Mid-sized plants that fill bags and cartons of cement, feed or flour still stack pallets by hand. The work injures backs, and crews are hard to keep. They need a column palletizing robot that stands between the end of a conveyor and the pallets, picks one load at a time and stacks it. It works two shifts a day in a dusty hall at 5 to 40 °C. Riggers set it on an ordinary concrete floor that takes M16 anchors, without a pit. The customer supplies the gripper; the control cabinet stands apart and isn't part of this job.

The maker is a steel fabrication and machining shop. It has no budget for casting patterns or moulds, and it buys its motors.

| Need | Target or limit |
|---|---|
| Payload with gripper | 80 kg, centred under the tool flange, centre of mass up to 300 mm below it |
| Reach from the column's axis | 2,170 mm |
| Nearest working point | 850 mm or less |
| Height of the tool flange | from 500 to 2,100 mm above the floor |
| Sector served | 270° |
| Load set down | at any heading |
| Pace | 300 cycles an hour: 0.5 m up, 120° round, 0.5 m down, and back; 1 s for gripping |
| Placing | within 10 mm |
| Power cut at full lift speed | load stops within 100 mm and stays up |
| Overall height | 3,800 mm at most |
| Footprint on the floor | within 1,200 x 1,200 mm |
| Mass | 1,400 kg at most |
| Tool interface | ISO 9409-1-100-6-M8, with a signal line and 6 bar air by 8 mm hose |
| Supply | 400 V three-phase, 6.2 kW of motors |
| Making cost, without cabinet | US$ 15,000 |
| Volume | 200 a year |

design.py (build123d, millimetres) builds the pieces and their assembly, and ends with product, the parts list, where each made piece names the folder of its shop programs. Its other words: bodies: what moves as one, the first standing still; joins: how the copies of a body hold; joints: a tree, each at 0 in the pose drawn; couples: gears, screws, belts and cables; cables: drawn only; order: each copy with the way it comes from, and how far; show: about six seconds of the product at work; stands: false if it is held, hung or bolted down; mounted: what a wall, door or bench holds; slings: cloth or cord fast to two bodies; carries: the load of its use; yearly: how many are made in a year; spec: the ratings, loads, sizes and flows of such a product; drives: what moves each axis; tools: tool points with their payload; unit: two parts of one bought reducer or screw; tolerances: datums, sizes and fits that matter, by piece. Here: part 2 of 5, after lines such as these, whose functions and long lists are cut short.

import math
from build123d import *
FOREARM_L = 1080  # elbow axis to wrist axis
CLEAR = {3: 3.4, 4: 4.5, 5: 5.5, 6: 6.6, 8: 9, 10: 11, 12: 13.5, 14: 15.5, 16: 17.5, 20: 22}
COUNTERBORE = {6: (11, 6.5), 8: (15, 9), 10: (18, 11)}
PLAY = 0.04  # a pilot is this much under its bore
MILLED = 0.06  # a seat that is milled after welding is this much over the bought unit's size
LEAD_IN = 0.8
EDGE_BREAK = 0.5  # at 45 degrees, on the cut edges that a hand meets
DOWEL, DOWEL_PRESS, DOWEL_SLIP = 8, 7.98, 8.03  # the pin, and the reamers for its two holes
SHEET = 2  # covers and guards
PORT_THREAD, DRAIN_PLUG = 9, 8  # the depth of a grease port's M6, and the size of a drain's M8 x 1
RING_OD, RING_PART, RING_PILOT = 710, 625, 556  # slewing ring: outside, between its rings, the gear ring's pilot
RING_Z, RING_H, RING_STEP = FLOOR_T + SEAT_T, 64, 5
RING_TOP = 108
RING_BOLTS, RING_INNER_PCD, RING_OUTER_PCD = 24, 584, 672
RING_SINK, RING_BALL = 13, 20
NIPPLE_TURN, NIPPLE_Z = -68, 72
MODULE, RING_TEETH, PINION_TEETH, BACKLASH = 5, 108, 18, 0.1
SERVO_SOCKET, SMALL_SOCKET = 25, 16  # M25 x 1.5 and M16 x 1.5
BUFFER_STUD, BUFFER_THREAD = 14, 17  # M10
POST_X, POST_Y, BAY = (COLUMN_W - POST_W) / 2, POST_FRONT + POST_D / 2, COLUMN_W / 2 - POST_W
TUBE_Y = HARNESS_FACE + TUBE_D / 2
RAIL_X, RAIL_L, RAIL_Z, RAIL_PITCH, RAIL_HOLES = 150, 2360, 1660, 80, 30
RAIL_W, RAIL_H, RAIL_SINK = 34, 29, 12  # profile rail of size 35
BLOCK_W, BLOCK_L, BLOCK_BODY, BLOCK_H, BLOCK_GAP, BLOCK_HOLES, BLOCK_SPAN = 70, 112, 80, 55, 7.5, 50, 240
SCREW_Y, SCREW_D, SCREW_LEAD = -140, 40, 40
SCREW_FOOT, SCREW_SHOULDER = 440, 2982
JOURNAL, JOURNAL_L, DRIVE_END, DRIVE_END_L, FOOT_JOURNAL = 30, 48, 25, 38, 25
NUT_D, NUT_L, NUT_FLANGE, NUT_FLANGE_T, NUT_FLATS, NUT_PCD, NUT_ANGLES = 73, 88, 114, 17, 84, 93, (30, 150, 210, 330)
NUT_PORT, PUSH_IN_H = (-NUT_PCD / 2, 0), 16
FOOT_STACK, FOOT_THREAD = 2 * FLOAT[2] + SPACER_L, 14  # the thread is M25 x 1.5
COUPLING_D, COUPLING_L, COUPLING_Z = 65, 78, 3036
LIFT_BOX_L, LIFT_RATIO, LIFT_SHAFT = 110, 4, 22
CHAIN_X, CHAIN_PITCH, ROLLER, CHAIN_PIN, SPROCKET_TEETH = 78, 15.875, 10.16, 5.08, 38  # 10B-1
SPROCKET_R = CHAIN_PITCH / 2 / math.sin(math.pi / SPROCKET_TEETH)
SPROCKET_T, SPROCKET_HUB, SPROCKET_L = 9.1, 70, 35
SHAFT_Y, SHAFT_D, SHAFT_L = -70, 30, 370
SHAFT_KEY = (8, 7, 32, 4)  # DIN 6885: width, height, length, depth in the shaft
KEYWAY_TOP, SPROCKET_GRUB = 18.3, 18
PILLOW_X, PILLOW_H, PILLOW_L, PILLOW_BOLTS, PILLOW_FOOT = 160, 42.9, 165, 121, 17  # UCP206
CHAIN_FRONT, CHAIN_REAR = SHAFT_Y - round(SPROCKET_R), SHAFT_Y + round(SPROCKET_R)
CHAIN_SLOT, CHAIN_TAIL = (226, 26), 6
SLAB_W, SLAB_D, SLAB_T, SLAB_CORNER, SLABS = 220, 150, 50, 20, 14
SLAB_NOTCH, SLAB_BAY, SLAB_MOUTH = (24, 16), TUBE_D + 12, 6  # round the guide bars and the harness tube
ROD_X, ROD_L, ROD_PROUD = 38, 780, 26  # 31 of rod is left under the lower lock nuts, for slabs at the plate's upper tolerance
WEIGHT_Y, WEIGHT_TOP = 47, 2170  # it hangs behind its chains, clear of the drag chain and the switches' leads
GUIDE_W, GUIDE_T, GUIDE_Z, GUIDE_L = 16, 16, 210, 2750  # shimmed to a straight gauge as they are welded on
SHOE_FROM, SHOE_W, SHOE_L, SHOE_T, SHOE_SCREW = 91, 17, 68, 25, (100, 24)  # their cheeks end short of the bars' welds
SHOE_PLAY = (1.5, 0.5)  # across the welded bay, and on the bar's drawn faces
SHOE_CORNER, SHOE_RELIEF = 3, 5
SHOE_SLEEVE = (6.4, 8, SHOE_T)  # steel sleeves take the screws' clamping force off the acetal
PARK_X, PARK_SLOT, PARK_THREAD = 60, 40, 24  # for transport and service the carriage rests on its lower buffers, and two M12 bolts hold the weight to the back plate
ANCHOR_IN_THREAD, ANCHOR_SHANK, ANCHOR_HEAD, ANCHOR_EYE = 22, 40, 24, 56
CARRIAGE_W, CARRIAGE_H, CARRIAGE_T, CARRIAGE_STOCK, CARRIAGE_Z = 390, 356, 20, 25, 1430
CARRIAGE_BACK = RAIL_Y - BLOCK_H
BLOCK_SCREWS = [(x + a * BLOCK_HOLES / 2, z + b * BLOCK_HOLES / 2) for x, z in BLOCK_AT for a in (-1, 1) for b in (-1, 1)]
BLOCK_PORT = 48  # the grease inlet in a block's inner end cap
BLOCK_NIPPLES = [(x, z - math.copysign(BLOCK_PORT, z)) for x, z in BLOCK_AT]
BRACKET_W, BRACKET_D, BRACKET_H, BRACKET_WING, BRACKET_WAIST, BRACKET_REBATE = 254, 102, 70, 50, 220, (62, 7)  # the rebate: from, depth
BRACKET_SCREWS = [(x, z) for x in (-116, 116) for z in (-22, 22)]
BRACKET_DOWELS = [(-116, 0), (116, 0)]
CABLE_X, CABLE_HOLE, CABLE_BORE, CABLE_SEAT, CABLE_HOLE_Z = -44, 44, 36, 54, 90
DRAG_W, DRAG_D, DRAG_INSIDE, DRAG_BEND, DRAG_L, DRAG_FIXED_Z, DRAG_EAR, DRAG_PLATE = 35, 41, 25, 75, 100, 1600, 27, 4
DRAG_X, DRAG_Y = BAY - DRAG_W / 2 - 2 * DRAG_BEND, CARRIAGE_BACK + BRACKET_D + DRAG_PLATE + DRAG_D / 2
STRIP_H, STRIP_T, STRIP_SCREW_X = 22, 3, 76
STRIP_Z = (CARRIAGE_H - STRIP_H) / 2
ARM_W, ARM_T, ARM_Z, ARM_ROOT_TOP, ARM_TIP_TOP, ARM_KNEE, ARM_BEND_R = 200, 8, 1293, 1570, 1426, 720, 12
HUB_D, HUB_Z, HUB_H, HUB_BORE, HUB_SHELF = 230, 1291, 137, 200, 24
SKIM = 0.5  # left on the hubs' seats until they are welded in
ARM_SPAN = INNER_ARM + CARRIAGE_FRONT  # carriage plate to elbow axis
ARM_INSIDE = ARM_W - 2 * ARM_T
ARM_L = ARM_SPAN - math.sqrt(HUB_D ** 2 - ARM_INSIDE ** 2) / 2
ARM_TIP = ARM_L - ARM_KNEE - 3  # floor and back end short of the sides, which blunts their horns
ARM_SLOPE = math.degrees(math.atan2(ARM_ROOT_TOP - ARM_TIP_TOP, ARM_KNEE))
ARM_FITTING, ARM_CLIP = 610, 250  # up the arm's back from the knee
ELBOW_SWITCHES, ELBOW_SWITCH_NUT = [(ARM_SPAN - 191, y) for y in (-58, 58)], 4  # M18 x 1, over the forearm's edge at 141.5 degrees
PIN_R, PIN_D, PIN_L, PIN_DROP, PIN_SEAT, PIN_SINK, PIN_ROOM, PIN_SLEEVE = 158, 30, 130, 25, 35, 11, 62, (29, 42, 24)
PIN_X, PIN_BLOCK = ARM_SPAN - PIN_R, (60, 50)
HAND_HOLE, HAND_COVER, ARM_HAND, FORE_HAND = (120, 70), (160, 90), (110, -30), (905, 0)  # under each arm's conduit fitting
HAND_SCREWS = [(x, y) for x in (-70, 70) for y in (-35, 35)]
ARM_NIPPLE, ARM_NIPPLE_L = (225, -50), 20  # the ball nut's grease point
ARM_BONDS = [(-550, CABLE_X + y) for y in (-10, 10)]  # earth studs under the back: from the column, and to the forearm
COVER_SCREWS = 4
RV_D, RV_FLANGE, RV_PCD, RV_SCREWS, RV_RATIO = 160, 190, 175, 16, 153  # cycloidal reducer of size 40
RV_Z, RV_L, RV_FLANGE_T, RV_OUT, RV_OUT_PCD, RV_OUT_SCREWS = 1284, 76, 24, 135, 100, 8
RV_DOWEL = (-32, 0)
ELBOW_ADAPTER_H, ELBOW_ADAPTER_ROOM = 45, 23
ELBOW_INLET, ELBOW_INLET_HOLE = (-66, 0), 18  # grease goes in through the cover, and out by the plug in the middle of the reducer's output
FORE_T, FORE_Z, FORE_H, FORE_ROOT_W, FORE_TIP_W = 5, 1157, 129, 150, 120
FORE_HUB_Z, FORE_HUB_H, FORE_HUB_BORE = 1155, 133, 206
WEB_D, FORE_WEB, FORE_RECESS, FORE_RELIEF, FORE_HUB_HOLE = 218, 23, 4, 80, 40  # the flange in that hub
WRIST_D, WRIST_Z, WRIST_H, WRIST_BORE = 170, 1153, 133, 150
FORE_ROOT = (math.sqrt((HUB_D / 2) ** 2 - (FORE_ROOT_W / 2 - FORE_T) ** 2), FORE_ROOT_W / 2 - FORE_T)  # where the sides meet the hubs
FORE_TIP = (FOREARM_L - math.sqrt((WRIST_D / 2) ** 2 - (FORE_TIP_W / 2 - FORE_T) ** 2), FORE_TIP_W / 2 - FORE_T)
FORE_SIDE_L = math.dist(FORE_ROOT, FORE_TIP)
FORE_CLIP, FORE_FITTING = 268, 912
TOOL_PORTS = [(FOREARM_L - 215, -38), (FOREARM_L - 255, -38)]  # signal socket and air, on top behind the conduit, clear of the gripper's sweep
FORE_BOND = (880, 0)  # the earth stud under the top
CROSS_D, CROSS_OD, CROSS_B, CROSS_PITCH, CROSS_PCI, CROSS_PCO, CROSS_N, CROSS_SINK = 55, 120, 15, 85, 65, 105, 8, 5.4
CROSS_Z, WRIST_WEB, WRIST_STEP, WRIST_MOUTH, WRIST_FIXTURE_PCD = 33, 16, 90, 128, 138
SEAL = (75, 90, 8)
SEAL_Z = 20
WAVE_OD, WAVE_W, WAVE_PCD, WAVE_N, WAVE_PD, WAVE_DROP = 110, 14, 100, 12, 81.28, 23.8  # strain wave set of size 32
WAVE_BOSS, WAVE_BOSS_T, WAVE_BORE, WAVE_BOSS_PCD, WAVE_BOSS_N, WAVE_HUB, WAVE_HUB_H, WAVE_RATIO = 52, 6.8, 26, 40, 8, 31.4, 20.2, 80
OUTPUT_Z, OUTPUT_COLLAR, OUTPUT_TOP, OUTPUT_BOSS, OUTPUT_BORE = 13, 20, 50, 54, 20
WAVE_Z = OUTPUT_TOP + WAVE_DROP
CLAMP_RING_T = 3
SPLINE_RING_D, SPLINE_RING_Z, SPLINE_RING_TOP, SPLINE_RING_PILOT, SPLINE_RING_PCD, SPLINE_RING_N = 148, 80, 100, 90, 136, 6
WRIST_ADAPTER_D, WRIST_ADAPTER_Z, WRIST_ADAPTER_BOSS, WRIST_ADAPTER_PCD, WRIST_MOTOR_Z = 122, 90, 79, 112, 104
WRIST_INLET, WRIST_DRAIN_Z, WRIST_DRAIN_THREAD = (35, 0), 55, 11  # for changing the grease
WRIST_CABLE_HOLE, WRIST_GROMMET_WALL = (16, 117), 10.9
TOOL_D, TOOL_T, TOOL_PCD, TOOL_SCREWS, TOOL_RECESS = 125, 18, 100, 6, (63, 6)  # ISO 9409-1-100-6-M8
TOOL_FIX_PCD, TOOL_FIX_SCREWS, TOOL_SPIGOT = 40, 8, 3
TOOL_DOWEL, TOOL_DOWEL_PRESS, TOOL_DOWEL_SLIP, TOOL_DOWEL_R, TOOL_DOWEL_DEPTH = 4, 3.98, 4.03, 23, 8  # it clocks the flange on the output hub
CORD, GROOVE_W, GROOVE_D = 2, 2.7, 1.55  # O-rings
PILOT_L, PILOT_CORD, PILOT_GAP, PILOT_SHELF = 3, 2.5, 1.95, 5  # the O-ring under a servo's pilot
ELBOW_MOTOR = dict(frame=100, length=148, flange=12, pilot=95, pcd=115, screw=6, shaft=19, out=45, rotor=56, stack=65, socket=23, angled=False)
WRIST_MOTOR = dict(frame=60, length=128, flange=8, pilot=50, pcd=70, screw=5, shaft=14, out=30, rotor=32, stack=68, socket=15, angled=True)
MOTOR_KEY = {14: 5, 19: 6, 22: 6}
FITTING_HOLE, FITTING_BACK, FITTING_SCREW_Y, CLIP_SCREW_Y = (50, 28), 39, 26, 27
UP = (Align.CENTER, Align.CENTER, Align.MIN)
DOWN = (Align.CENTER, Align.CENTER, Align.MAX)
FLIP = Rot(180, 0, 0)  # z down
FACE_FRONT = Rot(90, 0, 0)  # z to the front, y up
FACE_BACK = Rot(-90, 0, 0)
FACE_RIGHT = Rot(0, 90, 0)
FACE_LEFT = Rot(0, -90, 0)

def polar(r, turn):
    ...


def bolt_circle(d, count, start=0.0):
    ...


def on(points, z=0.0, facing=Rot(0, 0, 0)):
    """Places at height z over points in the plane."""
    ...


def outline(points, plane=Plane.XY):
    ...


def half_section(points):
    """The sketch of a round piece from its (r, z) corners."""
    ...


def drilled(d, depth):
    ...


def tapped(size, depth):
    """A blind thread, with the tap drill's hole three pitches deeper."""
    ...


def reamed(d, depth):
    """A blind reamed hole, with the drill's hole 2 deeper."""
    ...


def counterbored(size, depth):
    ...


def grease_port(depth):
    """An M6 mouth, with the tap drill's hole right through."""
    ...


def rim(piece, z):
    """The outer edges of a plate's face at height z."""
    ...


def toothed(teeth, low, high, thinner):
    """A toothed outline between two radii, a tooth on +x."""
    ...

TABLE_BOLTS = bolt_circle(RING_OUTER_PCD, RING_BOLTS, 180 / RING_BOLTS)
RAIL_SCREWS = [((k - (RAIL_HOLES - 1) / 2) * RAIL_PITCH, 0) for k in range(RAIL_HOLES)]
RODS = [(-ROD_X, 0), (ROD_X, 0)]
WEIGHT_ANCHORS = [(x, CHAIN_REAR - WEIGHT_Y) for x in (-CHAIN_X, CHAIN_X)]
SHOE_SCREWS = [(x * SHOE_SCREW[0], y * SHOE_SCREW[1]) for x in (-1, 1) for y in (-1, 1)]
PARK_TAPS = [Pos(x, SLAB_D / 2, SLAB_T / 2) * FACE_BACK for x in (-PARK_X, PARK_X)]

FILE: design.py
def slab_blank():
    with BuildSketch() as blank:
        Rectangle(SLAB_W, SLAB_D)
        chamfer(blank.vertices(), SLAB_CORNER)
        with Locations((-SLAB_W / 2, 0), (SLAB_W / 2, 0)):  # clear of the guide bars
            RectangleRounded(2 * SLAB_NOTCH[1], SLAB_NOTCH[0], 4, mode=Mode.SUBTRACT)
        with Locations((0, -SLAB_D / 2)):
            SlotCenterToCenter(2 * (TUBE_Y - WEIGHT_Y) + SLAB_D, SLAB_BAY, rotation=90, mode=Mode.SUBTRACT)
        chamfer([v for v in blank.vertices().group_by(Axis.Y)[0] if abs(v.X) < SLAB_BAY], SLAB_MOUTH)
    return blank.sketch


def make_weight_slab():
    with BuildPart() as slab:
        extrude(slab_blank(), SLAB_T)
        with Locations(*on(RODS, SLAB_T)):
            drilled(CLEAR[16], SLAB_T)
    return slab.part


def make_end_slab():
    with BuildPart() as slab:
        add(make_weight_slab())
        with Locations(*on(WEIGHT_ANCHORS, SLAB_T)):
            tapped(12, ANCHOR_IN_THREAD + 6)
        with Locations(*on(SHOE_SCREWS, SLAB_T)):
            tapped(6, 14)
        with Locations(*PARK_TAPS):
            tapped(12, PARK_THREAD)
    return slab.part


SHOE_NOTCH = (BAY - GUIDE_T - SHOE_PLAY[0], GUIDE_W + 2 * SHOE_PLAY[1])  # its floor from the middle of the weight, its width


def guide_shoe_outline():
    with BuildSketch() as sketch:
        with Locations((SHOE_FROM + SHOE_W / 2, 0)):
            RectangleRounded(SHOE_W, SHOE_L, SHOE_CORNER)
        with Locations((SHOE_NOTCH[0], 0)):
            Rectangle(SHOE_W, SHOE_NOTCH[1], align=(Align.MIN, Align.CENTER), mode=Mode.SUBTRACT)
        with Locations(*[(SHOE_NOTCH[0], y * SHOE_NOTCH[1] / 2) for y in (-1, 1)]):  # reliefs for the bar's corners
            Circle(SHOE_RELIEF / 2, mode=Mode.SUBTRACT)
    return sketch.sketch


def make_guide_shoe():
    with BuildPart() as shoe:
        extrude(guide_shoe_outline(), SHOE_T)
        with Locations(*on(SHOE_SCREWS[2:], SHOE_T)):
            drilled(SHOE_SLEEVE[1], SHOE_T)
    return shoe.part


# ================================================================ carriage and inner arm
STRIP_SCREWS = [(x, z) for x in (-STRIP_SCREW_X, STRIP_SCREW_X) for z in (-STRIP_Z, STRIP_Z)]
CARRIAGE_SHOULDER, LAND_EDGE, NUT_LANE = RAIL_X + BLOCK_W / 2, RAIL_X - BLOCK_W / 2 - 5, NUT_FLANGE / 2 + 3
CARRIAGE_LANDS = [(-CARRIAGE_W / 2, -LAND_EDGE, CARRIAGE_H), (-NUT_LANE, NUT_LANE, CARRIAGE_H), (LAND_EDGE, CARRIAGE_SHOULDER, CARRIAGE_H), (-LAND_EDGE, LAND_EDGE, BRACKET_H + 4)]  # from, to, height


def carriage_plate_blank():
    with BuildSketch() as blank:
        RectangleRounded(CARRIAGE_W, CARRIAGE_H, 3)
        with Locations((CABLE_X, CABLE_HOLE_Z)):
            Circle(CABLE_HOLE / 2, mode=Mode.SUBTRACT)
    return blank.sketch


def make_carriage_plate():
    """z = 0 is the face that lies on the blocks; the right pair lies against the shoulder."""
    rise, edge = CARRIAGE_STOCK - CARRIAGE_T, -CARRIAGE_W / 2
    with BuildPart() as plate:
        extrude(Pos(0, 0, -rise) * carriage_plate_blank(), CARRIAGE_STOCK)
        chamfer(rim(plate, -rise) + rim(plate, CARRIAGE_T), EDGE_BREAK)
        for left, right, high in CARRIAGE_LANDS:
            with Locations(((left + right) / 2, 0, 0)):
                Box(right - left, high, rise, align=DOWN, mode=Mode.SUBTRACT)
        extrude(outline([(edge, 0), (edge + EDGE_BREAK, 0), (edge, EDGE_BREAK)], Plane.XZ), CARRIAGE_H / 2, both=True, mode=Mode.SUBTRACT)  # where the left land runs out
        with Locations((CABLE_X, CABLE_HOLE_Z)):  # the grommet's seat
            drilled(CABLE_SEAT, rise)
        for points, size in ((BLOCK_SCREWS, 8), (BRACKET_SCREWS, 10)):
            with Locations(*on(points, CARRIAGE_T)):
                counterbored(size, CARRIAGE_T)
        for points, d in ((STRIP_SCREWS, 8), (BRACKET_DOWELS, DOWEL_SLIP)):  # the first are M8
            with Locations(*on(points, CARRIAGE_T)):
                drilled(d, CARRIAGE_STOCK)
        with Locations(*on(BLOCK_NIPPLES, CARRIAGE_T)):
            grease_port(CARRIAGE_T)
    return plate.part


NUT_SCREWS = [polar(NUT_PCD / 2, turn) for turn in NUT_ANGLES]
BRACKET_FRONT = CARRIAGE_BACK - SCREW_Y
BRACKET_ANCHORS = [(x, CHAIN_FRONT - SCREW_Y) for x in (-CHAIN_X, CHAIN_X)]
BRACKET_DRAG = [(DRAG_X + x, 0) for x in (-DRAG_EAR, DRAG_EAR)]


def make_nut_bracket():
    """About the screw's axis, from its underside."""
    back = BRACKET_FRONT + BRACKET_D
    with BuildPart() as bracket:
        with Locations((0, BRACKET_FRONT, 0)):
            Box(BRACKET_W, BRACKET_WING, BRACKET_H, align=(Align.CENTER, Align.MIN, Align.MIN))
            Box(BRACKET_WAIST, BRACKET_D, BRACKET_H, align=(Align.CENTER, Align.MIN, Align.MIN))  # between the posts, where it meets the buffers
        with Locations((BRACKET_REBATE[0], back - BRACKET_REBATE[1], 0)):  # clear of the drag chain and its guides
            Box(BRACKET_W, BRACKET_D, BRACKET_H, align=Align.MIN, mode=Mode.SUBTRACT)
        with Locations((0, 0, BRACKET_H)):
            drilled(NUT_D, BRACKET_H)
            Cone(NUT_D / 2, NUT_D / 2 + LEAD_IN, LEAD_IN, align=DOWN, mode=Mode.SUBTRACT)
            with Locations(*NUT_SCREWS):
                tapped(10, 22)
            with Locations(*BRACKET_ANCHORS):
                tapped(12, ANCHOR_IN_THREAD + 6)
        with Locations(Pos(0, BRACKET_FRONT, BRACKET_H / 2) * FACE_FRONT):
            with Locations(*BRACKET_SCREWS):
                tapped(10, 20)
            with Locations(*BRACKET_DOWELS):
                reamed(DOWEL_PRESS, 16)
        with Locations(*[Pos(x, back, BRACKET_H / 2) * FACE_BACK for x, _ in BRACKET_DRAG]):
            tapped(5, 10)
    return bracket.part


def clamp_strip_blank():
    with BuildSketch() as blank:
        RectangleRounded(CARRIAGE_W, STRIP_H, 2)
        with Locations((-STRIP_SCREW_X, 0), (STRIP_SCREW_X, 0)):
            Circle(CLEAR[8] / 2, mode=Mode.SUBTRACT)
    return blank.sketch


def make_clamp_strip():
    with BuildPart() as strip:
        extrude(clamp_strip_blank(), STRIP_T)
        chamfer(rim(strip, 0) + rim(strip, STRIP_T), EDGE_BREAK)
    return strip.part


def arm_side_blank():
    """x from the carriage plate, y from the arm's underside."""
    root, tip, end = ARM_ROOT_TOP - ARM_Z, ARM_TIP_TOP - ARM_Z, ARM_L + EDGE_BREAK  # its broken edge lies on the hub
    with BuildSketch() as blank:
        Polygon((0, 0), (end, 0), (end, tip), (ARM_KNEE, tip), (0, root), align=None)
        fillet([v for v in blank.vertices() if abs(v.X - ARM_KNEE) < 1], ARM_BEND_R)
    return blank.sketch


def make_arm_side():
    with BuildPart() as side:
        extrude(arm_side_blank(), ARM_T)
        chamfer(rim(side, 0) + rim(side, ARM_T), EDGE_BREAK)
    return side.part


def arm_floor_blank():
    with BuildSketch() as blank:
        Rectangle(ARM_KNEE + ARM_TIP, ARM_INSIDE, align=(Align.MIN, Align.CENTER))
        with Locations((ARM_SPAN, 0)):
            Circle(HUB_D / 2, mode=Mode.SUBTRACT)
        with Locations((PIN_X, 0)):
            Circle(PIN_ROOM / 2, mode=Mode.SUBTRACT)
        with Locations(ARM_HAND):
            SlotOverall(*HAND_HOLE, mode=Mode.SUBTRACT)
    return blank.sketch


def make_arm_floor():
    with BuildPart() as floor:
        extrude(arm_floor_blank(), ARM_T)
        chamfer(rim(floor, 0).filter_by(Axis.X), EDGE_BREAK)
        with Locations(*on(ELBOW_SWITCHES, ARM_T)):
            drilled(18, ARM_T)  # M18 x 1
        with Locations((*ARM_NIPPLE, ARM_T)):
            drilled(10, ARM_T)  # M10 x 1
        with Locations((*ARM_HAND, ARM_T)), Locations(*HAND_SCREWS):
            drilled(4, ARM_T)  # M4
    return floor.part


def hand_cover_blank():
    with BuildSketch() as blank:
        RectangleRounded(*HAND_COVER, 10)
        with Locations(*HAND_SCREWS):
            Circle(CLEAR[4] / 2, mode=Mode.SUBTRACT)
    return blank.sketch


def make_hand_cover():
    with BuildPart() as cover:
        extrude(hand_cover_blank(), SHEET)
    return cover.part


def make_pin_block():
    """It spans the inner arm; z = 0 is the face that the pin goes into."""
    with BuildPart() as block:
        Box(PIN_BLOCK[0], ARM_INSIDE, PIN_BLOCK[1], align=DOWN)
        drilled(PIN_D, PIN_SEAT)
        Cone(PIN_D / 2, PIN_D / 2 + LEAD_IN, LEAD_IN, align=DOWN, mode=Mode.SUBTRACT)
        drilled(8, PIN_BLOCK[1])  # M8
    return block.part


PIN_SHANK = PIN_D - 0.1
PIN_SECTION = [(COUNTERBORE[8][0] / 2, 0), (PIN_SHANK / 2, 0, 1), (PIN_SHANK / 2, PIN_L, 1), (CLEAR[8] / 2, PIN_L), (CLEAR[8] / 2, PIN_SINK), (COUNTERBORE[8][0] / 2, PIN_SINK)]


def make_elbow_stop_pin():
    with BuildPart() as pin:
        revolve(half_section(PIN_SECTION), Axis.Z)
    return pin.part


ARM_BACK_L = (ARM_KNEE - ARM_T * math.sin(math.radians(ARM_SLOPE))) / math.cos(math.radians(ARM_SLOPE))  # the slope's upper face, from the knee
ARM_BACK = Rot(0, ARM_SLOPE, 0)  # that face, in the piece
ARM_BACK_TAPS = [(-ARM_FITTING - FITTING_BACK, CABLE_X + y) for y in (-FITTING_SCREW_Y, FITTING_SCREW_Y)] + [(-ARM_CLIP, CABLE_X + CLIP_SCREW_Y)]


def make_arm_back():
    """The origin is the knee in its upper face."""
    slope = math.radians(ARM_SLOPE)
    root = (-ARM_BACK_L * math.cos(slope), ARM_BACK_L * math.sin(slope))
    with BuildPart() as back:
        with BuildSketch(Plane.XZ) as section:
            Polygon(root, (root[0] - ARM_T * math.sin(slope), root[1] - ARM_T * math.cos(slope)), (-ARM_T * math.tan(slope / 2), -ARM_T), (ARM_TIP, -ARM_T), (ARM_TIP, 0), (0, 0), align=None)
            fillet([v for v in section.vertices() if abs(v.X) < 0.1], ARM_BEND_R)
            fillet([v for v in section.vertices() if abs(v.X) < 2 and v.Y < -ARM_T / 2], ARM_BEND_R + ARM_T)
        extrude(amount=ARM_INSIDE / 2, both=True)
        chamfer(rim(back, 0).filter_by(Axis.X), EDGE_BREAK)  # it runs on through the bend and up the slope
        with Locations((ARM_SPAN - ARM_KNEE, 0, 0)):
            drilled(HUB_D, ARM_T)
        with BuildSketch(Plane(ARM_BACK)):
            with Locations((-ARM_FITTING - FITTING_BACK, CABLE_X)):
                SlotOverall(*FITTING_HOLE)
            with Locations(*ARM_BACK_TAPS):
                Circle(2.5)  # M5
            with Locations(*ARM_BONDS):
                Circle(3)  # M6
        extrude(amount=-ARM_T, mode=Mode.SUBTRACT)
    return back.part


ELBOW_SEAT = RV_D + MILLED
ELBOW_HUB_SECTION = [(ELBOW_SEAT / 2, 0, 0.5), (HUB_D / 2, 0, 1), (HUB_D / 2, HUB_H, 0.5), (HUB_BORE / 2, HUB_H, LEAD_IN), (HUB_BORE / 2, HUB_SHELF), (ELBOW_SEAT / 2, HUB_SHELF, LEAD_IN)]
RV_CASE_SCREWS = bolt_circle(RV_PCD, RV_SCREWS)
ELBOW_COVER_SCREWS = bolt_circle((HUB_D + HUB_BORE) / 2, COVER_SCREWS)


def make_elbow_hub():
    with BuildPart() as hub:
        revolve(half_section(ELBOW_HUB_SECTION), Axis.Z)
        with Locations(*on(RV_CASE_SCREWS, HUB_SHELF)):
            drilled(8, HUB_SHELF)  # M8
        with Locations(*on(ELBOW_COVER_SCREWS, HUB_H)):
            tapped(4, 10)
    return hub.part


def motor_screws(motor):
    return bolt_circle(motor["pcd"], 4, 45)


def pilot_seat(pilot, face):
    """The corners of the recess for a pilot, with a shelf for its O-ring."""
    r, shelf = pilot / 2, face - PILOT_L - PILOT_GAP
    return [(r, face, 0.5), (r, shelf), (r - PILOT_SHELF, shelf, 0.5)]


ELBOW_ADAPTER_SECTION = [((RV_D + PLAY) / 2, 0, 1), (RV_FLANGE / 2, 0, 0.5), (RV_FLANGE / 2, ELBOW_ADAPTER_H, 1), *pilot_seat(ELBOW_MOTOR["pilot"], ELBOW_ADAPTER_H),
                         (ELBOW_MOTOR["pilot"] / 2 - PILOT_SHELF, ELBOW_ADAPTER_ROOM), ((RV_D + PLAY) / 2, ELBOW_ADAPTER_ROOM)]


def make_elbow_adapter():
    with BuildPart() as adapter:
        revolve(half_section(ELBOW_ADAPTER_SECTION), Axis.Z)
        with Locations(*on(RV_CASE_SCREWS, ELBOW_ADAPTER_H)):
            drilled(CLEAR[8], ELBOW_ADAPTER_H)
        with Locations(*on(motor_screws(ELBOW_MOTOR), ELBOW_ADAPTER_H)):
            tapped(6, 15)  # blind, as grease lies under them
        with Locations((*ELBOW_INLET, ELBOW_ADAPTER_H)):
            grease_port(ELBOW_ADAPTER_H)
    return adapter.part


def cover_blank(d, screws, motor=None, slot=None):
    with BuildSketch() as blank:
        Circle(d / 2 - 0.5)
        with Locations(*screws):
            Circle(CLEAR[4] / 2, mode=Mode.SUBTRACT)
        if motor:
            RectangleRounded(motor["frame"] + 2, motor["frame"] + 2, motor["frame"] / 12, mode=Mode.SUBTRACT)
        if slot:
            with Locations((-slot[0] / 2, 0)):
                RectangleRounded(slot[0], slot[1], 5, mode=Mode.SUBTRACT)
    return blank.sketch


def elbow_cover_blank():
    with BuildSketch() as blank:
        add(cover_blank(HUB_D, ELBOW_COVER_SCREWS, ELBOW_MOTOR))
        with Locations(ELBOW_INLET):
            Circle(ELBOW_INLET_HOLE / 2, mode=Mode.SUBTRACT)
    return blank.sketch


def make_elbow_cover():
    with BuildPart() as cover:
        extrude(elbow_cover_blank(), SHEET)
    return cover.part


# ================================================================ forearm and wrist
WEB_Z, WEB_SEAT = FORE_HUB_H - FORE_WEB, RV_OUT + MILLED
FORE_HUB_SECTION = [(FORE_HUB_BORE / 2, 0, LEAD_IN), (HUB_D / 2, 0, 0.5), (HUB_D / 2, FORE_HUB_H, 1), (WEB_D / 2, FORE_HUB_H, LEAD_IN), (WEB_D / 2, WEB_Z), (FORE_HUB_BORE / 2, WEB_Z)]
WEB_SECTION = [(FORE_HUB_HOLE / 2, 0, 0.5), (WEB_D / 2 - 0.1, 0, LEAD_IN), (WEB_D / 2 - 0.1, FORE_WEB, LEAD_IN), (WEB_SEAT / 2, FORE_WEB, LEAD_IN), (WEB_SEAT / 2, FORE_WEB - FORE_RECESS),
               (FORE_RELIEF / 2, FORE_WEB - FORE_RECESS), (FORE_RELIEF / 2, FORE_WEB - FORE_RECESS - SKIM), (FORE_HUB_HOLE / 2, FORE_WEB - FORE_RECESS - SKIM, 0.5)]
JACKING_HOLES = [(0, -32), (0, 32)]  # M8, to push the forearm off its pilot
RV_OUTPUT_SCREWS = bolt_circle(RV_OUT_PCD, RV_OUT_SCREWS, 180 / RV_OUT_SCREWS)
FORE_COVER_SCREWS = bolt_circle((HUB_D + FORE_HUB_BORE) / 2, COVER_SCREWS)
DOWEL_DEPTH = 12


def dowel_slot():
    """The pilot centres the hub; the dowel only clocks it."""
    with BuildSketch(Plane.XY.offset(FORE_WEB - FORE_RECESS)) as slot:
        with Locations(RV_DOWEL):
            SlotCenterToCenter(2, DOWEL_SLIP)
    return slot.sketch


def make_forearm_hub():
    with BuildPart() as hub:
        revolve(half_section(FORE_HUB_SECTION), Axis.Z)
        with Locations(*on(FORE_COVER_SCREWS, 0, FLIP)):
            tapped(4, 10)
    return hub.part


def make_hub_flange():
    with BuildPart() as flange:
        revolve(half_section(WEB_SECTION), Axis.Z)
        for points, d in ((RV_OUTPUT_SCREWS, CLEAR[12]), (JACKING_HOLES, 8)):
            with Locations(*on(points, FORE_WEB)):
                drilled(d, FORE_WEB)
        extrude(dowel_slot(), -DOWEL_DEPTH, mode=Mode.SUBTRACT)
    return flange.part


def forearm_cover_blank():
    return cover_blank(HUB_D, FORE_COVER_SCREWS)


def make_forearm_cover():
    with BuildPart() as cover:
        extrude(forearm_cover_blank(), SHEET)
    return cover.part


def forearm_side_blank():
    with BuildSketch() as blank:
        Rectangle(FORE_SIDE_L, FORE_H, align=(Align.MIN, Align.CENTER))
    return blank.sketch


def make_forearm_side():
    with BuildPart() as side:
        extrude(forearm_side_blank(), FORE_T)
        chamfer(rim(side, FORE_T), EDGE_BREAK)  # the inner edges are welded
    return side.part

def forearm_plan():
    (x0, y0), (x1, y1) = FORE_ROOT, FORE_TIP
    with BuildSketch() as blank:
        Polygon((x0, -y0), (x1, -y1), (x1, y1), (x0, y0), align=None)
        with Locations(((x0 + x1) / 2, 0)):
            Rectangle(x1 - x0 - 6, FORE_ROOT_W, mode=Mode.INTERSECT)  # blunts the horns
        Circle(HUB_D / 2, mode=Mode.SUBTRACT)
        with Locations((FOREARM_L, 0)):
            Circle(WRIST_D / 2, mode=Mode.SUBTRACT)
    return blank.sketch


def forearm_floor_blank():
    with BuildSketch() as blank:
        add(forearm_plan())
        with Locations(FORE_HAND):
            SlotOverall(*HAND_HOLE, mode=Mode.SUBTRACT)
    return blank.sketch


def make_forearm_floor():
    with BuildPart() as floor:
        extrude(forearm_floor_blank(), FORE_T)
        with Locations((*FORE_HAND, FORE_T)), Locations(*HAND_SCREWS):
            drilled(4, FORE_T)  # M4
    return floor.part


FORE_TOP_TAPS = [(FORE_FITTING + FITTING_BACK, y) for y in (-FITTING_SCREW_Y, FITTING_SCREW_Y)] + [(FORE_CLIP, -CLIP_SCREW_Y)]


def forearm_top_blank():
    with BuildSketch() as blank:
        add(forearm_plan())
        with Locations((FORE_FITTING + FITTING_BACK, 0)):
            SlotOverall(*FITTING_HOLE, mode=Mode.SUBTRACT)
    return blank.sketch


def make_forearm_top():
    with BuildPart() as top:
        extrude(forearm_top_blank(), FORE_T)
        with Locations(*on(FORE_TOP_TAPS, FORE_T)):
            drilled(5, FORE_T)  # M5
        with Locations((*FORE_BOND, FORE_T)):
            drilled(6, FORE_T)  # M6
        with Locations(*on(TOOL_PORTS, FORE_T)):
            drilled(SMALL_SOCKET, FORE_T)  # M16 x 1.5
    return top.part


SEAL_TOP, WRIST_SEAT = SEAL_Z + SEAL[2], CROSS_OD + MILLED
WRIST_HUB_SECTION = [(WRIST_MOUTH / 2, 0, LEAD_IN), (WRIST_D / 2, 0, 1), (WRIST_D / 2, WRIST_H, 0.5), (WRIST_BORE / 2, WRIST_H, LEAD_IN), (WRIST_BORE / 2, WRIST_STEP), (WRIST_SEAT / 2, WRIST_STEP, 1),
                     (WRIST_SEAT / 2, CROSS_Z), (CROSS_PITCH / 2 + 4, CROSS_Z), (CROSS_PITCH / 2 + 4, CROSS_Z - 1.5), (SEAL[1] / 2 - 4, CROSS_Z - 1.5), (SEAL[1] / 2 - 4, SEAL_TOP),
                     (SEAL[1] / 2, SEAL_TOP), (SEAL[1] / 2, WRIST_WEB, 1), (WRIST_MOUTH / 2, WRIST_WEB)]
CROSS_OUTER_SCREWS, CROSS_INNER_SCREWS = bolt_circle(CROSS_PCO, CROSS_N), bolt_circle(CROSS_PCI, CROSS_N)
SPLINE_RING_SCREWS, WRIST_ADAPTER_SCREWS = bolt_circle(SPLINE_RING_PCD, SPLINE_RING_N, 30), bolt_circle(WRIST_ADAPTER_PCD, 4, 45)
WRIST_COVER_SCREWS = bolt_circle((WRIST_D + WRIST_BORE) / 2, COVER_SCREWS, 45)
WRIST_FIXTURE = [at for turn in (0, 60) for at in bolt_circle(WRIST_FIXTURE_PCD, 2, turn)]  # for the screws of the welding and milling fixtures
WRIST_DRAIN, WRIST_WALL = Pos(0, -WRIST_D / 2, WRIST_DRAIN_Z) * FACE_FRONT, (WRIST_D - CROSS_OD) / 2


def make_wrist_hub():
    with BuildPart() as hub:
        revolve(half_section(WRIST_HUB_SECTION), Axis.Z)
        with Locations(*on(CROSS_OUTER_SCREWS, CROSS_Z)):
            tapped(5, 9)  # blind, as grease lies over them
        with Locations(*on(SPLINE_RING_SCREWS, WRIST_STEP)):
            tapped(6, 13)
        with Locations(*on(WRIST_FIXTURE, WRIST_STEP)):
            drilled(CLEAR[6], WRIST_STEP)
        with Locations(*on(WRIST_COVER_SCREWS, WRIST_H)):
            tapped(4, 10)
        with Locations(WRIST_DRAIN):
            drilled(DRAIN_PLUG, WRIST_DRAIN_THREAD)
            drilled(DRAIN_PLUG - 1, WRIST_WALL + 1)
        with Locations(Pos(-WRIST_D / 2, 0, WRIST_CABLE_HOLE[1]) * FACE_LEFT):
            drilled(WRIST_CABLE_HOLE[0], 15)
    return hub.part


WRIST_GROOVE_Z, SPLINE_TOP = SPLINE_RING_Z + 3, WAVE_Z + WAVE_W
SPLINE_RING_SECTION = [(WAVE_OD / 2, SPLINE_RING_Z, 0.5), ((CROSS_OD - PLAY) / 2, SPLINE_RING_Z, LEAD_IN), ((CROSS_OD - PLAY) / 2, WRIST_STEP), (SPLINE_RING_D / 2, WRIST_STEP, 0.5), (SPLINE_RING_D / 2, SPLINE_RING_TOP, 0.5),
                       *pilot_seat(SPLINE_RING_PILOT, SPLINE_RING_TOP), (SPLINE_RING_PILOT / 2 - PILOT_SHELF, SPLINE_TOP + 1.5), (WAVE_PD / 2 + 2, SPLINE_TOP + 1.5), (WAVE_PD / 2 + 2, SPLINE_TOP), (WAVE_OD / 2, SPLINE_TOP)]
SPLINE_SCREWS, SPLINE_THREAD = bolt_circle(WAVE_PCD, WAVE_N), 7.5
WRIST_ADAPTER_SECTION = [(WRIST_MOTOR["pilot"] / 2 - PILOT_SHELF, WRIST_ADAPTER_Z, 0.5), (WRIST_ADAPTER_BOSS / 2, WRIST_ADAPTER_Z, 0.5), (WRIST_ADAPTER_BOSS / 2, SPLINE_RING_TOP - PILOT_L),
                         ((SPLINE_RING_PILOT - PLAY) / 2, SPLINE_RING_TOP - PILOT_L, 0.5), ((SPLINE_RING_PILOT - PLAY) / 2, SPLINE_RING_TOP), (WRIST_ADAPTER_D / 2, SPLINE_RING_TOP, 0.5),
                         (WRIST_ADAPTER_D / 2, WRIST_MOTOR_Z, 0.5), *pilot_seat(WRIST_MOTOR["pilot"], WRIST_MOTOR_Z)]


def make_spline_ring():
    """It brings the circular spline onto the cup; the wave generator follows through its bore. The reducer is run slowly before its screws are tightened, which centres it."""
    with BuildPart() as ring:
        revolve(half_section(SPLINE_RING_SECTION), Axis.Z)
        with BuildSketch(Plane.XY.offset(WRIST_GROOVE_Z)):
            Circle(CROSS_OD / 2)
            Circle(CROSS_OD / 2 - GROOVE_D, mode=Mode.SUBTRACT)
        extrude(amount=GROOVE_W, mode=Mode.SUBTRACT)
        with Locations(*on(SPLINE_RING_SCREWS, SPLINE_RING_TOP)):
            drilled(CLEAR[6], SPLINE_RING_TOP - WRIST_STEP)
        with Locations(*on(SPLINE_SCREWS, SPLINE_TOP, FLIP)):
            tapped(5, SPLINE_THREAD)  # blind, to keep the grease in
        with Locations(*on(WRIST_ADAPTER_SCREWS, SPLINE_RING_TOP)):
            tapped(4, SPLINE_THREAD)
    return ring.part


def make_wrist_adapter():
    """It comes out with the motor and the wave generator, and leaves the reducer in mesh."""
    with BuildPart() as adapter:
        revolve(half_section(WRIST_ADAPTER_SECTION), Axis.Z)
        with Locations(*on(WRIST_ADAPTER_SCREWS, WRIST_MOTOR_Z)):
            drilled(CLEAR[4], WRIST_MOTOR_Z - SPLINE_RING_TOP)
        with Locations(*on(motor_screws(WRIST_MOTOR), WRIST_MOTOR_Z)):
            tapped(5, 9.5)  # blind, to keep the grease in
        with Locations((*WRIST_INLET, WRIST_MOTOR_Z)):
            grease_port(WRIST_MOTOR_Z - WRIST_ADAPTER_Z)
    return adapter.part


def wrist_cover_blank():
    return cover_blank(WRIST_D, WRIST_COVER_SCREWS, WRIST_MOTOR, (62, 24))


def make_wrist_cover():
    with BuildPart() as cover:
        extrude(wrist_cover_blank(), SHEET)
    return cover.part


OUTPUT_SECTION = [(0, OUTPUT_Z + 5), (OUTPUT_BORE / 2, OUTPUT_Z + 5), (OUTPUT_BORE / 2, OUTPUT_Z, 0.5), (OUTPUT_BOSS / 2, OUTPUT_Z, 0.5), (OUTPUT_BOSS / 2, OUTPUT_COLLAR), (SEAL[0] / 2, OUTPUT_COLLAR, 1), (SEAL[0] / 2, CROSS_Z, 0.5),
                  ((CROSS_D - 0.02) / 2, CROSS_Z), ((CROSS_D - 0.02) / 2, OUTPUT_TOP, LEAD_IN), ((WAVE_BORE - 0.02) / 2, OUTPUT_TOP), ((WAVE_BORE - 0.02) / 2, OUTPUT_TOP + 4, 0.5), (0, OUTPUT_TOP + 4)]
CUP_SCREWS = bolt_circle(WAVE_BOSS_PCD, WAVE_BOSS_N, 180 / WAVE_BOSS_N)
TOOL_FIXING = bolt_circle(TOOL_FIX_PCD, TOOL_FIX_SCREWS)
TOOL_DOWEL_AT = polar(TOOL_DOWEL_R, 180 / TOOL_FIX_SCREWS)


def make_output_hub():
    with BuildPart() as hub:
        revolve(half_section(OUTPUT_SECTION), Axis.Z)
        with Locations(*on(CROSS_INNER_SCREWS, CROSS_Z)):
            drilled(CLEAR[5], CROSS_Z - OUTPUT_COLLAR)
        with Locations(*on(CUP_SCREWS, OUTPUT_TOP)):
            tapped(8, 13)
        with Locations(*on(TOOL_FIXING, OUTPUT_Z, FLIP)):
            tapped(6, 13)
        with Locations(*on([TOOL_DOWEL_AT], OUTPUT_Z, FLIP)):
            reamed(TOOL_DOWEL_PRESS, TOOL_DOWEL_DEPTH)
    return hub.part


def clamp_ring_blank():
    with BuildSketch() as blank:
        Circle(WAVE_BOSS / 2)
        Circle(WAVE_BORE / 2, mode=Mode.SUBTRACT)
        with Locations(*CUP_SCREWS):
            Circle(CLEAR[8] / 2, mode=Mode.SUBTRACT)
    return blank.sketch


def make_clamp_ring():
    with BuildPart() as ring:
        extrude(clamp_ring_blank(), CLAMP_RING_T)
    return ring.part


TOOL_SECTION = [(0, TOOL_RECESS[1]), (TOOL_RECESS[0] / 2, TOOL_RECESS[1]), (TOOL_RECESS[0] / 2, 0, 0.5), (TOOL_D / 2, 0, 1), (TOOL_D / 2, TOOL_T, 0.5),
                ((OUTPUT_BORE - 0.02) / 2, TOOL_T), ((OUTPUT_BORE - 0.02) / 2, TOOL_T + TOOL_SPIGOT, 0.5), (0, TOOL_T + TOOL_SPIGOT)]
TOOL_HOLES = bolt_circle(TOOL_PCD, TOOL_SCREWS, 30)
TOOL_PIN = (TOOL_PCD / 2, 0)


def make_tool_flange():
    with BuildPart() as flange:  # the face is ISO 9409-1-100-6-M8
        revolve(half_section(TOOL_SECTION), Axis.Z)
        with Locations(*on(TOOL_HOLES, 0, FLIP)):
            drilled(8, TOOL_T)  # M8
        with Locations(*on([TOOL_PIN], 0, FLIP)):
            reamed(DOWEL, 10)
        with Locations(*on(TOOL_FIXING, TOOL_RECESS[1], FLIP)):
            counterbored(6, TOOL_T - TOOL_RECESS[1])
        with Locations((*TOOL_DOWEL_AT, TOOL_T)):
            drilled(TOOL_DOWEL_SLIP, TOOL_T)
    return flange.part


# ================================================================ standard parts
HEADS = {3: (5.5, 2.5), 4: (7, 3), 5: (8.5, 4), 6: (10, 5), 8: (13, 6), 10: (16, 8), 12: (18, 10)}  # ISO 4762: diameter, key
BUTTONS = {4: (7.6, 2.2, 2.5), 5: (9.5, 2.75, 3), 6: (10.5, 3.3, 4), 8: (14, 4.4, 5)}  # ISO 7380: diameter, height, key
HEXAGONS = {12: (18, 7.5, 10.8), 14: (21, 8.8, 12.8), 16: (24, 10, 14.8)}  # across flats, ISO 4017 head, ISO 4032 nut
WASHERS = {6: (6.4, 12, 1.6), 14: (15, 28, 2.5), 16: (17, 30, 3)}  # ISO 7089


def hexagon(flats, z):
    with BuildSketch(Plane.XY.offset(z)) as sketch:
        RegularPolygon(flats / 2, 6, major_radius=False)
    return sketch.sketch


def make_cap_screw(d, length):
    head, key = HEADS[d]
    with BuildPart() as screw:
        revolve(half_section([(0, -length), (d / 2, -length, 0.4), (d / 2, 0), (head / 2, 0), (head / 2, d, d / 10), (0, d)]), Axis.Z)
        extrude(hexagon(key, d), -0.55 * d, mode=Mode.SUBTRACT)
    return screw.part


def make_button_screw(d, length):
    head, high, key = BUTTONS[d]
    with BuildPart() as screw:
        revolve(half_section([(0, -length), (d / 2, -length, 0.4), (d / 2, 0), (head / 2, 0), (head / 2, 0.15 * high), (0.42 * head, 0.55 * high), (0.65 * key, high), (0, high)]), Axis.Z)
        extrude(hexagon(key, high), -0.6 * high, mode=Mode.SUBTRACT)
    return screw.part


def make_hex_bolt(d, length):
    with BuildPart() as bolt:
        revolve(half_section([(0, -length), (d / 2, -length, 0.6), (d / 2, 0), (0, 0)]), Axis.Z)
        extrude(hexagon(HEXAGONS[d][0], 0), HEXAGONS[d][1])
    return bolt.part


def make_set_screw(d, length):
    with BuildPart() as screw:
        revolve(half_section([(0, -length), (d / 2, -length, d / 8), (d / 2, 0), (0, 0)]), Axis.Z)
        extrude(hexagon(d / 2, 0), -d / 2, mode=Mode.SUBTRACT)
    return screw.part


def make_nut(d, flats=None, high=None):
    with BuildPart() as nut:
        extrude(hexagon(flats or HEXAGONS[d][0], 0), high or HEXAGONS[d][2])
        Hole(d / 2)
    return nut.part


def make_insert_nut():
    with BuildPart() as nut:  # ISO 7040 M16
        extrude(hexagon(HEXAGONS[16][0], 0), HEXAGONS[16][2])
        with Locations((0, 0, HEXAGONS[16][2])):
            Cone(11.3, 9.6, 4.8, align=UP)
        Hole(8)
    return nut.part


def make_washer(bore, d, t):
    with BuildPart() as washer:
        Cylinder(d / 2, t, align=UP)
        Hole(bore / 2)
    return washer.part


def make_pin(d, length):
    with BuildPart() as pin:
        revolve(half_section([(0, 0), (d / 2, 0, 0.8), (d / 2, length, 0.8), (0, length)]), Axis.Z)
    return pin.part


def make_rod():
    with BuildPart() as rod:
        Cylinder(8, ROD_L, align=DOWN)
    return rod.part


def make_key():
    with BuildPart() as key:
        with BuildSketch():
            SlotOverall(SHAFT_KEY[2], SHAFT_KEY[0])
        extrude(amount=SHAFT_KEY[1])
    return key.part


def make_o_ring(bore, cord=CORD):
    with BuildPart() as ring:
        Torus((bore + cord) / 2, cord / 2)
    return ring.part


def make_shaft_seal():
    r, rim, w = SEAL[0] / 2, SEAL[1] / 2, SEAL[2]
    with BuildPart() as seal:  # DIN 3760 A; the lip faces the grease
        revolve(half_section([(rim, 0, 0.5), (rim, w, 0.5), (rim - 2, w), (rim - 2, 2), (r + 2.6, 2), (r + 2.2, 4), (r + 3, 5), (r + 3, 7.4), (r + 1.8, 7.4), (r, 5.8), (r + 1.4, 2), (r + 1.6, 0)]), Axis.Z)
    return seal.part


def make_inner_ring(bore, outside, width):
    middle, ball = (bore + outside) / 4, (outside - bore) * 0.3
    with BuildPart() as ring:  # the balls are drawn as one ring
        revolve(half_section([(bore / 2, 0, 0.5), (middle - 0.3 * ball, 0), (middle - 0.3 * ball, width), (bore / 2, width, 0.5)]), Axis.Z)
        with Locations((0, 0, width / 2)):
            Torus(middle, ball / 2)
    return ring.part


def make_outer_ring(bore, outside, width):
    middle, ball = (bore + outside) / 4, (outside - bore) * 0.3
    with BuildPart() as ring:
        revolve(half_section([(middle + 0.3 * ball, 0), (outside / 2, 0, 0.5), (outside / 2, width, 0.5), (middle + 0.3 * ball, width)]), Axis.Z)
        with Locations((0, 0, width / 2)):
            Torus(middle, ball / 2 + 0.04, mode=Mode.SUBTRACT)
    return ring.part


def make_lock_nut(thread, d, high):
    with BuildPart() as nut:
        revolve(half_section([(thread / 2, 0), (d / 2, 0, 2.5), (d / 2, high, 0.5), (thread / 2, high)]), Axis.Z)
        with PolarLocations(d / 2, 4):
            Box(4, 5, high, align=UP, mode=Mode.SUBTRACT)
    return nut.part


def make_grease_nipple(thread=10, length=5.5):
    with BuildPart() as nipple:  # DIN 71412 A
        revolve(half_section([(0, -length), (thread / 2, -length, 0.6), (thread / 2, 0), (3, 1), (3, 3), (2.45, 4.4), (2.45, 5.8), (3.25, 6.8), (3.25, 7.9), (1.6, 10.5), (1, 10.5), (1, 10), (0, 10)]), Axis.Z)
        extrude(Rot(0, 0, 30) * hexagon(thread + 1, 0), 3)
        with Locations((0, 0, 9.6)):
            Sphere(0.9)  # the ball that closes it
        with Locations((0, 0, 3)):
            drilled(2.5, length + 3)
    return nipple.part


def make_grease_fitting():
    with BuildPart() as fitting:
        revolve(half_section([(1.5, -5), (3, -5, 0.4), (3, 0), (4.5, 0), (4.5, PUSH_IN_H, 0.5), (2, PUSH_IN_H), (2, 3), (1.5, 3)]), Axis.Z)
        with BuildSketch():
            RegularPolygon(5, 6, major_radius=False)
            Circle(2, mode=Mode.SUBTRACT)
        extrude(amount=8)
    return fitting.part


def make_buffer(d, high):
    with BuildPart() as buffer:
        revolve(half_section([(0, -BUFFER_STUD), (5, -BUFFER_STUD, 0.6), (5, 0), (d / 2, 0), (d / 2, high, 3), (0, high)]), Axis.Z)
    return buffer.part


# ================================================================ bought units: bearings and guides
RACE_Z = (RING_H + RING_STEP) / 2


def make_gear_ring():
    r, pitch = (RING_PART - 1) / 2, MODULE * RING_TEETH / 2
    with BuildPart() as ring:  # the balls are drawn as one ring
        revolve(half_section([(RING_PILOT / 2, 0, LEAD_IN), (r, 0), (r, RING_H), (pitch - 0.8 * MODULE, RING_H), (pitch - 0.8 * MODULE, 6), (RING_PILOT / 2, 6)]), Axis.Z)
        extrude(toothed(RING_TEETH, pitch - MODULE, pitch + 1.25 * MODULE, -BACKLASH), RING_H, dir=(0, 0, 1), mode=Mode.SUBTRACT)
        with Locations((0, 0, RACE_Z)):
            Torus(RING_PART / 2, RING_BALL / 2)
        with Locations(*on(bolt_circle(RING_INNER_PCD, RING_BOLTS), RING_H)):
            drilled(CLEAR[12], RING_H)
            drilled(20, RING_SINK)
    return ring.part


OUTER_RING_TOP = RING_TOP - RING_Z
NIPPLE = Rot(0, 0, NIPPLE_TURN) * Pos(RING_OD / 2, 0, NIPPLE_Z - RING_Z) * FACE_RIGHT


def make_turning_ring():
    r = (RING_PART + 1) / 2
    with BuildPart() as ring:
        revolve(half_section([(r, RING_STEP), (RING_OD / 2, RING_STEP, 1.5), (RING_OD / 2, OUTER_RING_TOP), (r, OUTER_RING_TOP, LEAD_IN)]), Axis.Z)
        with Locations((0, 0, RACE_Z)):
            Torus(RING_PART / 2, RING_BALL / 2 + 0.05, mode=Mode.SUBTRACT)
        with Locations(*on(TABLE_BOLTS, OUTER_RING_TOP)):
            drilled(12, 28)  # M12
        with Locations(NIPPLE):
            drilled(10, 8)  # M10 x 1
            drilled(4, 36)
    return ring.part


def rail_section(play):
    w, waist, h = RAIL_W / 2 + play, 12.5 + play, RAIL_H
    right = [(w, -play), (w, 0.45 * h), (waist, 0.58 * h), (waist, 0.68 * h), (w, 0.8 * h), (w, 0.95 * h + play), (w - 0.05 * h, h + play)]
    return outline(right + [(-y, z) for y, z in right[::-1]], Plane.YZ)


def make_rail():
    with BuildPart() as rail:
        extrude(rail_section(0), RAIL_L / 2, both=True)
        with Locations(*on(RAIL_SCREWS, RAIL_H)):
            drilled(CLEAR[8], RAIL_H)
            drilled(14, RAIL_SINK)
    return rail.part


BLOCK_TAPS = [(x * BLOCK_HOLES / 2, y * BLOCK_HOLES / 2) for x in (-1, 1) for y in (-1, 1)]


def make_rail_block():
    with BuildPart() as block:
        with Locations((0, 0, BLOCK_GAP)):
            Box(BLOCK_BODY, BLOCK_W, BLOCK_H - BLOCK_GAP, align=UP)
            chamfer(block.edges().filter_by(Axis.X).group_by(Axis.Z)[-1], 1)
            Box(BLOCK_L, BLOCK_W - 2, BLOCK_H - BLOCK_GAP - 2.5, align=UP)  # end caps with their wipers
        extrude(rail_section(0.05), BLOCK_L, both=True, mode=Mode.SUBTRACT)
        with Locations(*on(BLOCK_TAPS, BLOCK_H)):
            drilled(8, 12)  # M8
        with Locations((BLOCK_PORT, 0, BLOCK_H)):  # the sealed adapter on its top grease inlet
            Cylinder(5, 3, align=DOWN)
            drilled(3, 10)
    return block.part


SCREW_L, FOOT_END = SCREW_SHOULDER - SCREW_FOOT, -FOOT_STACK - FOOT_THREAD


def make_ball_screw():
    """From the foot's shoulder up. The ball track is drawn plain, at its major diameter."""
    r, foot, top, end = SCREW_D / 2, FOOT_JOURNAL / 2, SCREW_L + JOURNAL_L, SCREW_L + JOURNAL_L + DRIVE_END_L
    with BuildPart() as screw:
        revolve(half_section([(0, FOOT_END), (foot, FOOT_END, 1), (foot, 0), (r, 0, 4), (r, SCREW_L, 1),
                              (JOURNAL / 2, SCREW_L), (JOURNAL / 2, top, 1), (DRIVE_END / 2, top), (DRIVE_END / 2, end, 0.8), (0, end)]), Axis.Z)
    return screw.part


def make_ball_nut():
    """The flange's underside is z = 0."""
    with BuildPart() as nut:
        Cylinder(NUT_FLANGE / 2, NUT_FLANGE_T, align=UP)
        Box(NUT_FLANGE, NUT_FLATS, NUT_FLANGE_T, align=UP, mode=Mode.INTERSECT)
        revolve(half_section([(0, NUT_FLANGE_T - NUT_L), ((NUT_D - PLAY) / 2, NUT_FLANGE_T - NUT_L, LEAD_IN), ((NUT_D - PLAY) / 2, 0), (0, 0)]), Axis.Z)
        with Locations((0, 0, NUT_FLANGE_T)):
            drilled(SCREW_D + 0.4, NUT_L)
            drilled(56, 2)  # wiper
            with Locations(*NUT_SCREWS):
                drilled(CLEAR[10], NUT_FLANGE_T)
            with Locations(NUT_PORT):
                drilled(6, PORT_THREAD)  # M6
    return nut.part


def make_coupling():
    """Two slit clamp hubs and the disc pack between them."""
    hub, r = 33, COUPLING_D / 2
    with BuildPart() as coupling:
        revolve(half_section([(DRIVE_END / 2, 0, 0.5), (r, 0, 1), (r, hub), (r - 5, hub), (r - 5, hub + 4), (r, hub + 4), (r, COUPLING_L - hub - 4), (r - 5, COUPLING_L - hub - 4), (r - 5, COUPLING_L - hub), (r, COUPLING_L - hub),
                              (r, COUPLING_L, 1), (LIFT_SHAFT / 2, COUPLING_L, 0.5), (LIFT_SHAFT / 2, COUPLING_L / 2), (DRIVE_END / 2, COUPLING_L / 2)]), Axis.Z)
        for z in (13, COUPLING_L - 13):
            with Locations((r / 2, 0, z)):
                Box(r, 1.5, 26, mode=Mode.SUBTRACT)
            with Locations(Pos(r - 11, -r, z) * FACE_FRONT):  # the clamp screw's head
                drilled(14, r - 14)
    return coupling.part


def make_pillow_housing():
    hub = 41
    with BuildPart() as housing:
        with BuildSketch():
            RectangleRounded(PILLOW_L, 48, 14)
        extrude(amount=PILLOW_FOOT)
        fillet(housing.edges().group_by(Axis.Z)[-1], 2)
        with BuildSketch(Plane.XZ):
            with Locations((0, PILLOW_H)):
                Circle(hub)
            Polygon((-1.12 * hub, PILLOW_FOOT / 2), (1.12 * hub, PILLOW_FOOT / 2), (hub, PILLOW_H), (-hub, PILLOW_H), align=None)
        extrude(amount=15.5, both=True)
        with Locations(Pos(0, 0, PILLOW_H) * Rot(0, 40, 0)):  # grease nipple
            Cylinder(3.5, hub + 3, align=UP)
            Cylinder(2.2, hub + 7, align=UP)
        with Locations(Pos(0, 0, PILLOW_H) * FACE_FRONT):  # the insert's outer ring and its track
            Cylinder(20.5, 40, mode=Mode.SUBTRACT)
            Torus(23, 4.79, mode=Mode.SUBTRACT)
            with Locations((0, 0, -15.5), (0, 0, 15.5)):
                Cylinder(30, 12, mode=Mode.SUBTRACT)
        with BuildSketch():
            with Locations((-PILLOW_BOLTS / 2, 0), (PILLOW_BOLTS / 2, 0)):
                SlotOverall(21, 17)
        extrude(amount=PILLOW_FOOT, mode=Mode.SUBTRACT)
    return housing.part


INSERT_R, INSERT_GRUB = 20, 19


def make_pillow_insert():
    """The turning ring with its balls, along z."""
    with BuildPart() as ring:
        revolve(half_section([(SHAFT_D / 2, -14, 0.6), (INSERT_R, -14), (INSERT_R, 24, 0.6), (SHAFT_D / 2, 24, 0.6)]), Axis.Z)
        Torus(23, 4.75)
        with Locations(Pos(INSERT_R, 0, INSERT_GRUB) * FACE_RIGHT):
            drilled(6, 8)  # M6
    return ring.part


def make_sprocket():
    """A tooth and the keyway point along +x, the hub along +z."""
    seat, curve, turn = 0.505 * ROLLER, 0.12 * ROLLER * (SPROCKET_TEETH + 2), math.radians(70 - 45 / SPROCKET_TEETH)
    tips, t, taper = SPROCKET_R + 3.6, SPROCKET_T / 2, 0.13 * CHAIN_PITCH
    end = (SPROCKET_R - seat * math.cos(turn), seat * math.sin(turn))
    centre = (SPROCKET_R - (seat + curve) * math.cos(turn), (seat + curve) * math.sin(turn))
    along = lambda a: (centre[0] + curve * math.cos(a - turn), centre[1] + curve * math.sin(a - turn))
    with BuildPart() as sprocket:
        revolve(half_section([(SHAFT_D / 2, -t, 0.5), (tips - 8, -t), (tips, taper - t), (tips, t - taper), (tips - 8, t), (SPROCKET_HUB / 2, t), (SPROCKET_HUB / 2, SPROCKET_L - t, 1), (SHAFT_D / 2, SPROCKET_L - t, 0.5)]), Axis.Z)
        with BuildSketch(mode=Mode.PRIVATE) as gap:
            with BuildLine():
                ThreePointArc((SPROCKET_R - seat, 0), (SPROCKET_R - seat * math.cos(turn / 2), seat * math.sin(turn / 2)), end)
                ThreePointArc(end, along(0.07), along(0.14))
                Line(along(0.14), (along(0.14)[0], 0))
                mirror(about=Plane.XZ)
            make_face()
        with BuildSketch():
            with PolarLocations(0, SPROCKET_TEETH, 180 / SPROCKET_TEETH):
                add(gap.sketch)
        extrude(amount=t, both=True, mode=Mode.SUBTRACT)
        with Locations((KEYWAY_TOP / 2, 0, 0)):
            Box(KEYWAY_TOP, SHAFT_KEY[0], 3 * SPROCKET_L, mode=Mode.SUBTRACT)
        with Locations(Pos(SPROCKET_HUB / 2, 0, SPROCKET_GRUB) * FACE_RIGHT):
            drilled(6, SPROCKET_HUB / 2)  # M6
    return sprocket.part


CHAIN_PINS = [(0, k * CHAIN_PITCH) for k in range(CHAIN_TAIL + 1)]


def make_chain_end():
    """The last links of a chain, from the anchor's eye up; the links between the two ends are drawn as a cable."""
    with BuildPart() as chain:
        for first, inside, t in ((0, 6.7, 1.6), (1, 4.8, 1.8)):  # outer and inner plates
            with BuildSketch(Plane.YZ.offset(inside)):
                for a, b in zip(CHAIN_PINS[first::2], CHAIN_PINS[first + 1::2]):
                    with Locations((0, (a[1] + b[1]) / 2)):
                        Rectangle(10.5, CHAIN_PITCH)
                    with Locations(a, b):
                        Circle(6.7 + 0.6 * first)
            extrude(amount=t)
        mirror(about=Plane.YZ)
        for pins, d, length in ((CHAIN_PINS, CHAIN_PIN, 19.6), (CHAIN_PINS[1:], ROLLER, 10)):
            with BuildSketch(Plane.YZ):
                with Locations(*pins):
                    Circle(d / 2)
            extrude(amount=length / 2, both=True)
    return chain.part


def make_chain_anchor():
    """z = 0 is the end of its M12 shank."""
    with BuildPart() as anchor:
        revolve(half_section([(0, 0), (6, 0, 0.6), (6, ANCHOR_SHANK), (0, ANCHOR_SHANK)]), Axis.Z)
        with Locations((0, 0, ANCHOR_SHANK)):
            Box(13.2, 15, ANCHOR_HEAD, align=UP)
        with Locations(Pos(0, 0, ANCHOR_EYE) * FACE_RIGHT):
            Hole(CHAIN_PIN / 2 + 0.03)
    return anchor.part


def make_cross_outer_ring():
    p, h, c = CROSS_PITCH / 2 + 0.05, 4.2, CROSS_B / 2
    with BuildPart() as ring:
        revolve(half_section([(p + 0.2, 0), (CROSS_OD / 2, 0, 0.7), (CROSS_OD / 2, CROSS_B, 0.7), (p + 0.2, CROSS_B), (p + 0.2, c + h - 0.2), (p + h, c), (p + 0.2, c - h + 0.2)]), Axis.Z)
        with Locations(*on(CROSS_OUTER_SCREWS, CROSS_B)):
            drilled(CLEAR[5], CROSS_B)
            drilled(9.5, CROSS_SINK)
    return ring.part


def make_cross_inner_ring():
    p, h, c = CROSS_PITCH / 2, 4.2, CROSS_B / 2
    with BuildPart() as ring:  # the crossed rollers are drawn as one ridge
        revolve(half_section([(CROSS_D / 2, 0, 0.7), (p - 0.25, 0), (p - 0.25, c - h), (p, c - h), (p + h, c), (p, c + h), (p - 0.25, c + h), (p - 0.25, CROSS_B), (CROSS_D / 2, CROSS_B, 0.7)]), Axis.Z)
        with Locations(*on(CROSS_INNER_SCREWS, CROSS_B)):
            drilled(5, CROSS_B)  # M5
    return ring.part


# ================================================================ bought units: servos and gearing
def keyed(d, width, reach, z0, z1, mode=Mode.ADD):
    """A shaft with its key along +x, or the hole for it."""
    with Locations((0, 0, z0)):
        Cylinder(d / 2, z1 - z0, align=UP, mode=mode)
    short = 3 * (mode == Mode.ADD)
    with Locations((reach / 2, 0, z0 + short)):
        Box(reach, width, z1 - z0 - 2 * short, align=UP, mode=mode)


def motor_shaft_hole(motor, z0, z1):
    key = MOTOR_KEY[motor["shaft"]]
    keyed(motor["shaft"], key, motor["shaft"] / 2 + 0.46 * key, z0, z1, Mode.SUBTRACT)


def fluted(frame, screws, flute):
    """A square body whose corners are cut away for the flange's screws."""
    with BuildSketch() as sketch:
        RectangleRounded(frame, frame, frame / 12)
        for x, y in screws:
            with Locations(Pos(x, y) * Rot(0, 0, math.degrees(math.atan2(y, x))) * Pos(frame / 8, 0)):
                SlotCenterToCenter(frame / 4, flute, mode=Mode.SUBTRACT)
    return sketch.sketch


def motor_socket(motor):
    """Where the plug seats, in the servo: z is the way the cable leaves."""
    high, out = motor["length"] - motor["socket"] - 6, motor["frame"] / 2
    if motor["angled"]:
        return Pos(out + motor["socket"] / 2 + 5, 0, high - motor["socket"] / 2 - 2) * FLIP
    return Pos(out + 10, 0, high) * FACE_RIGHT
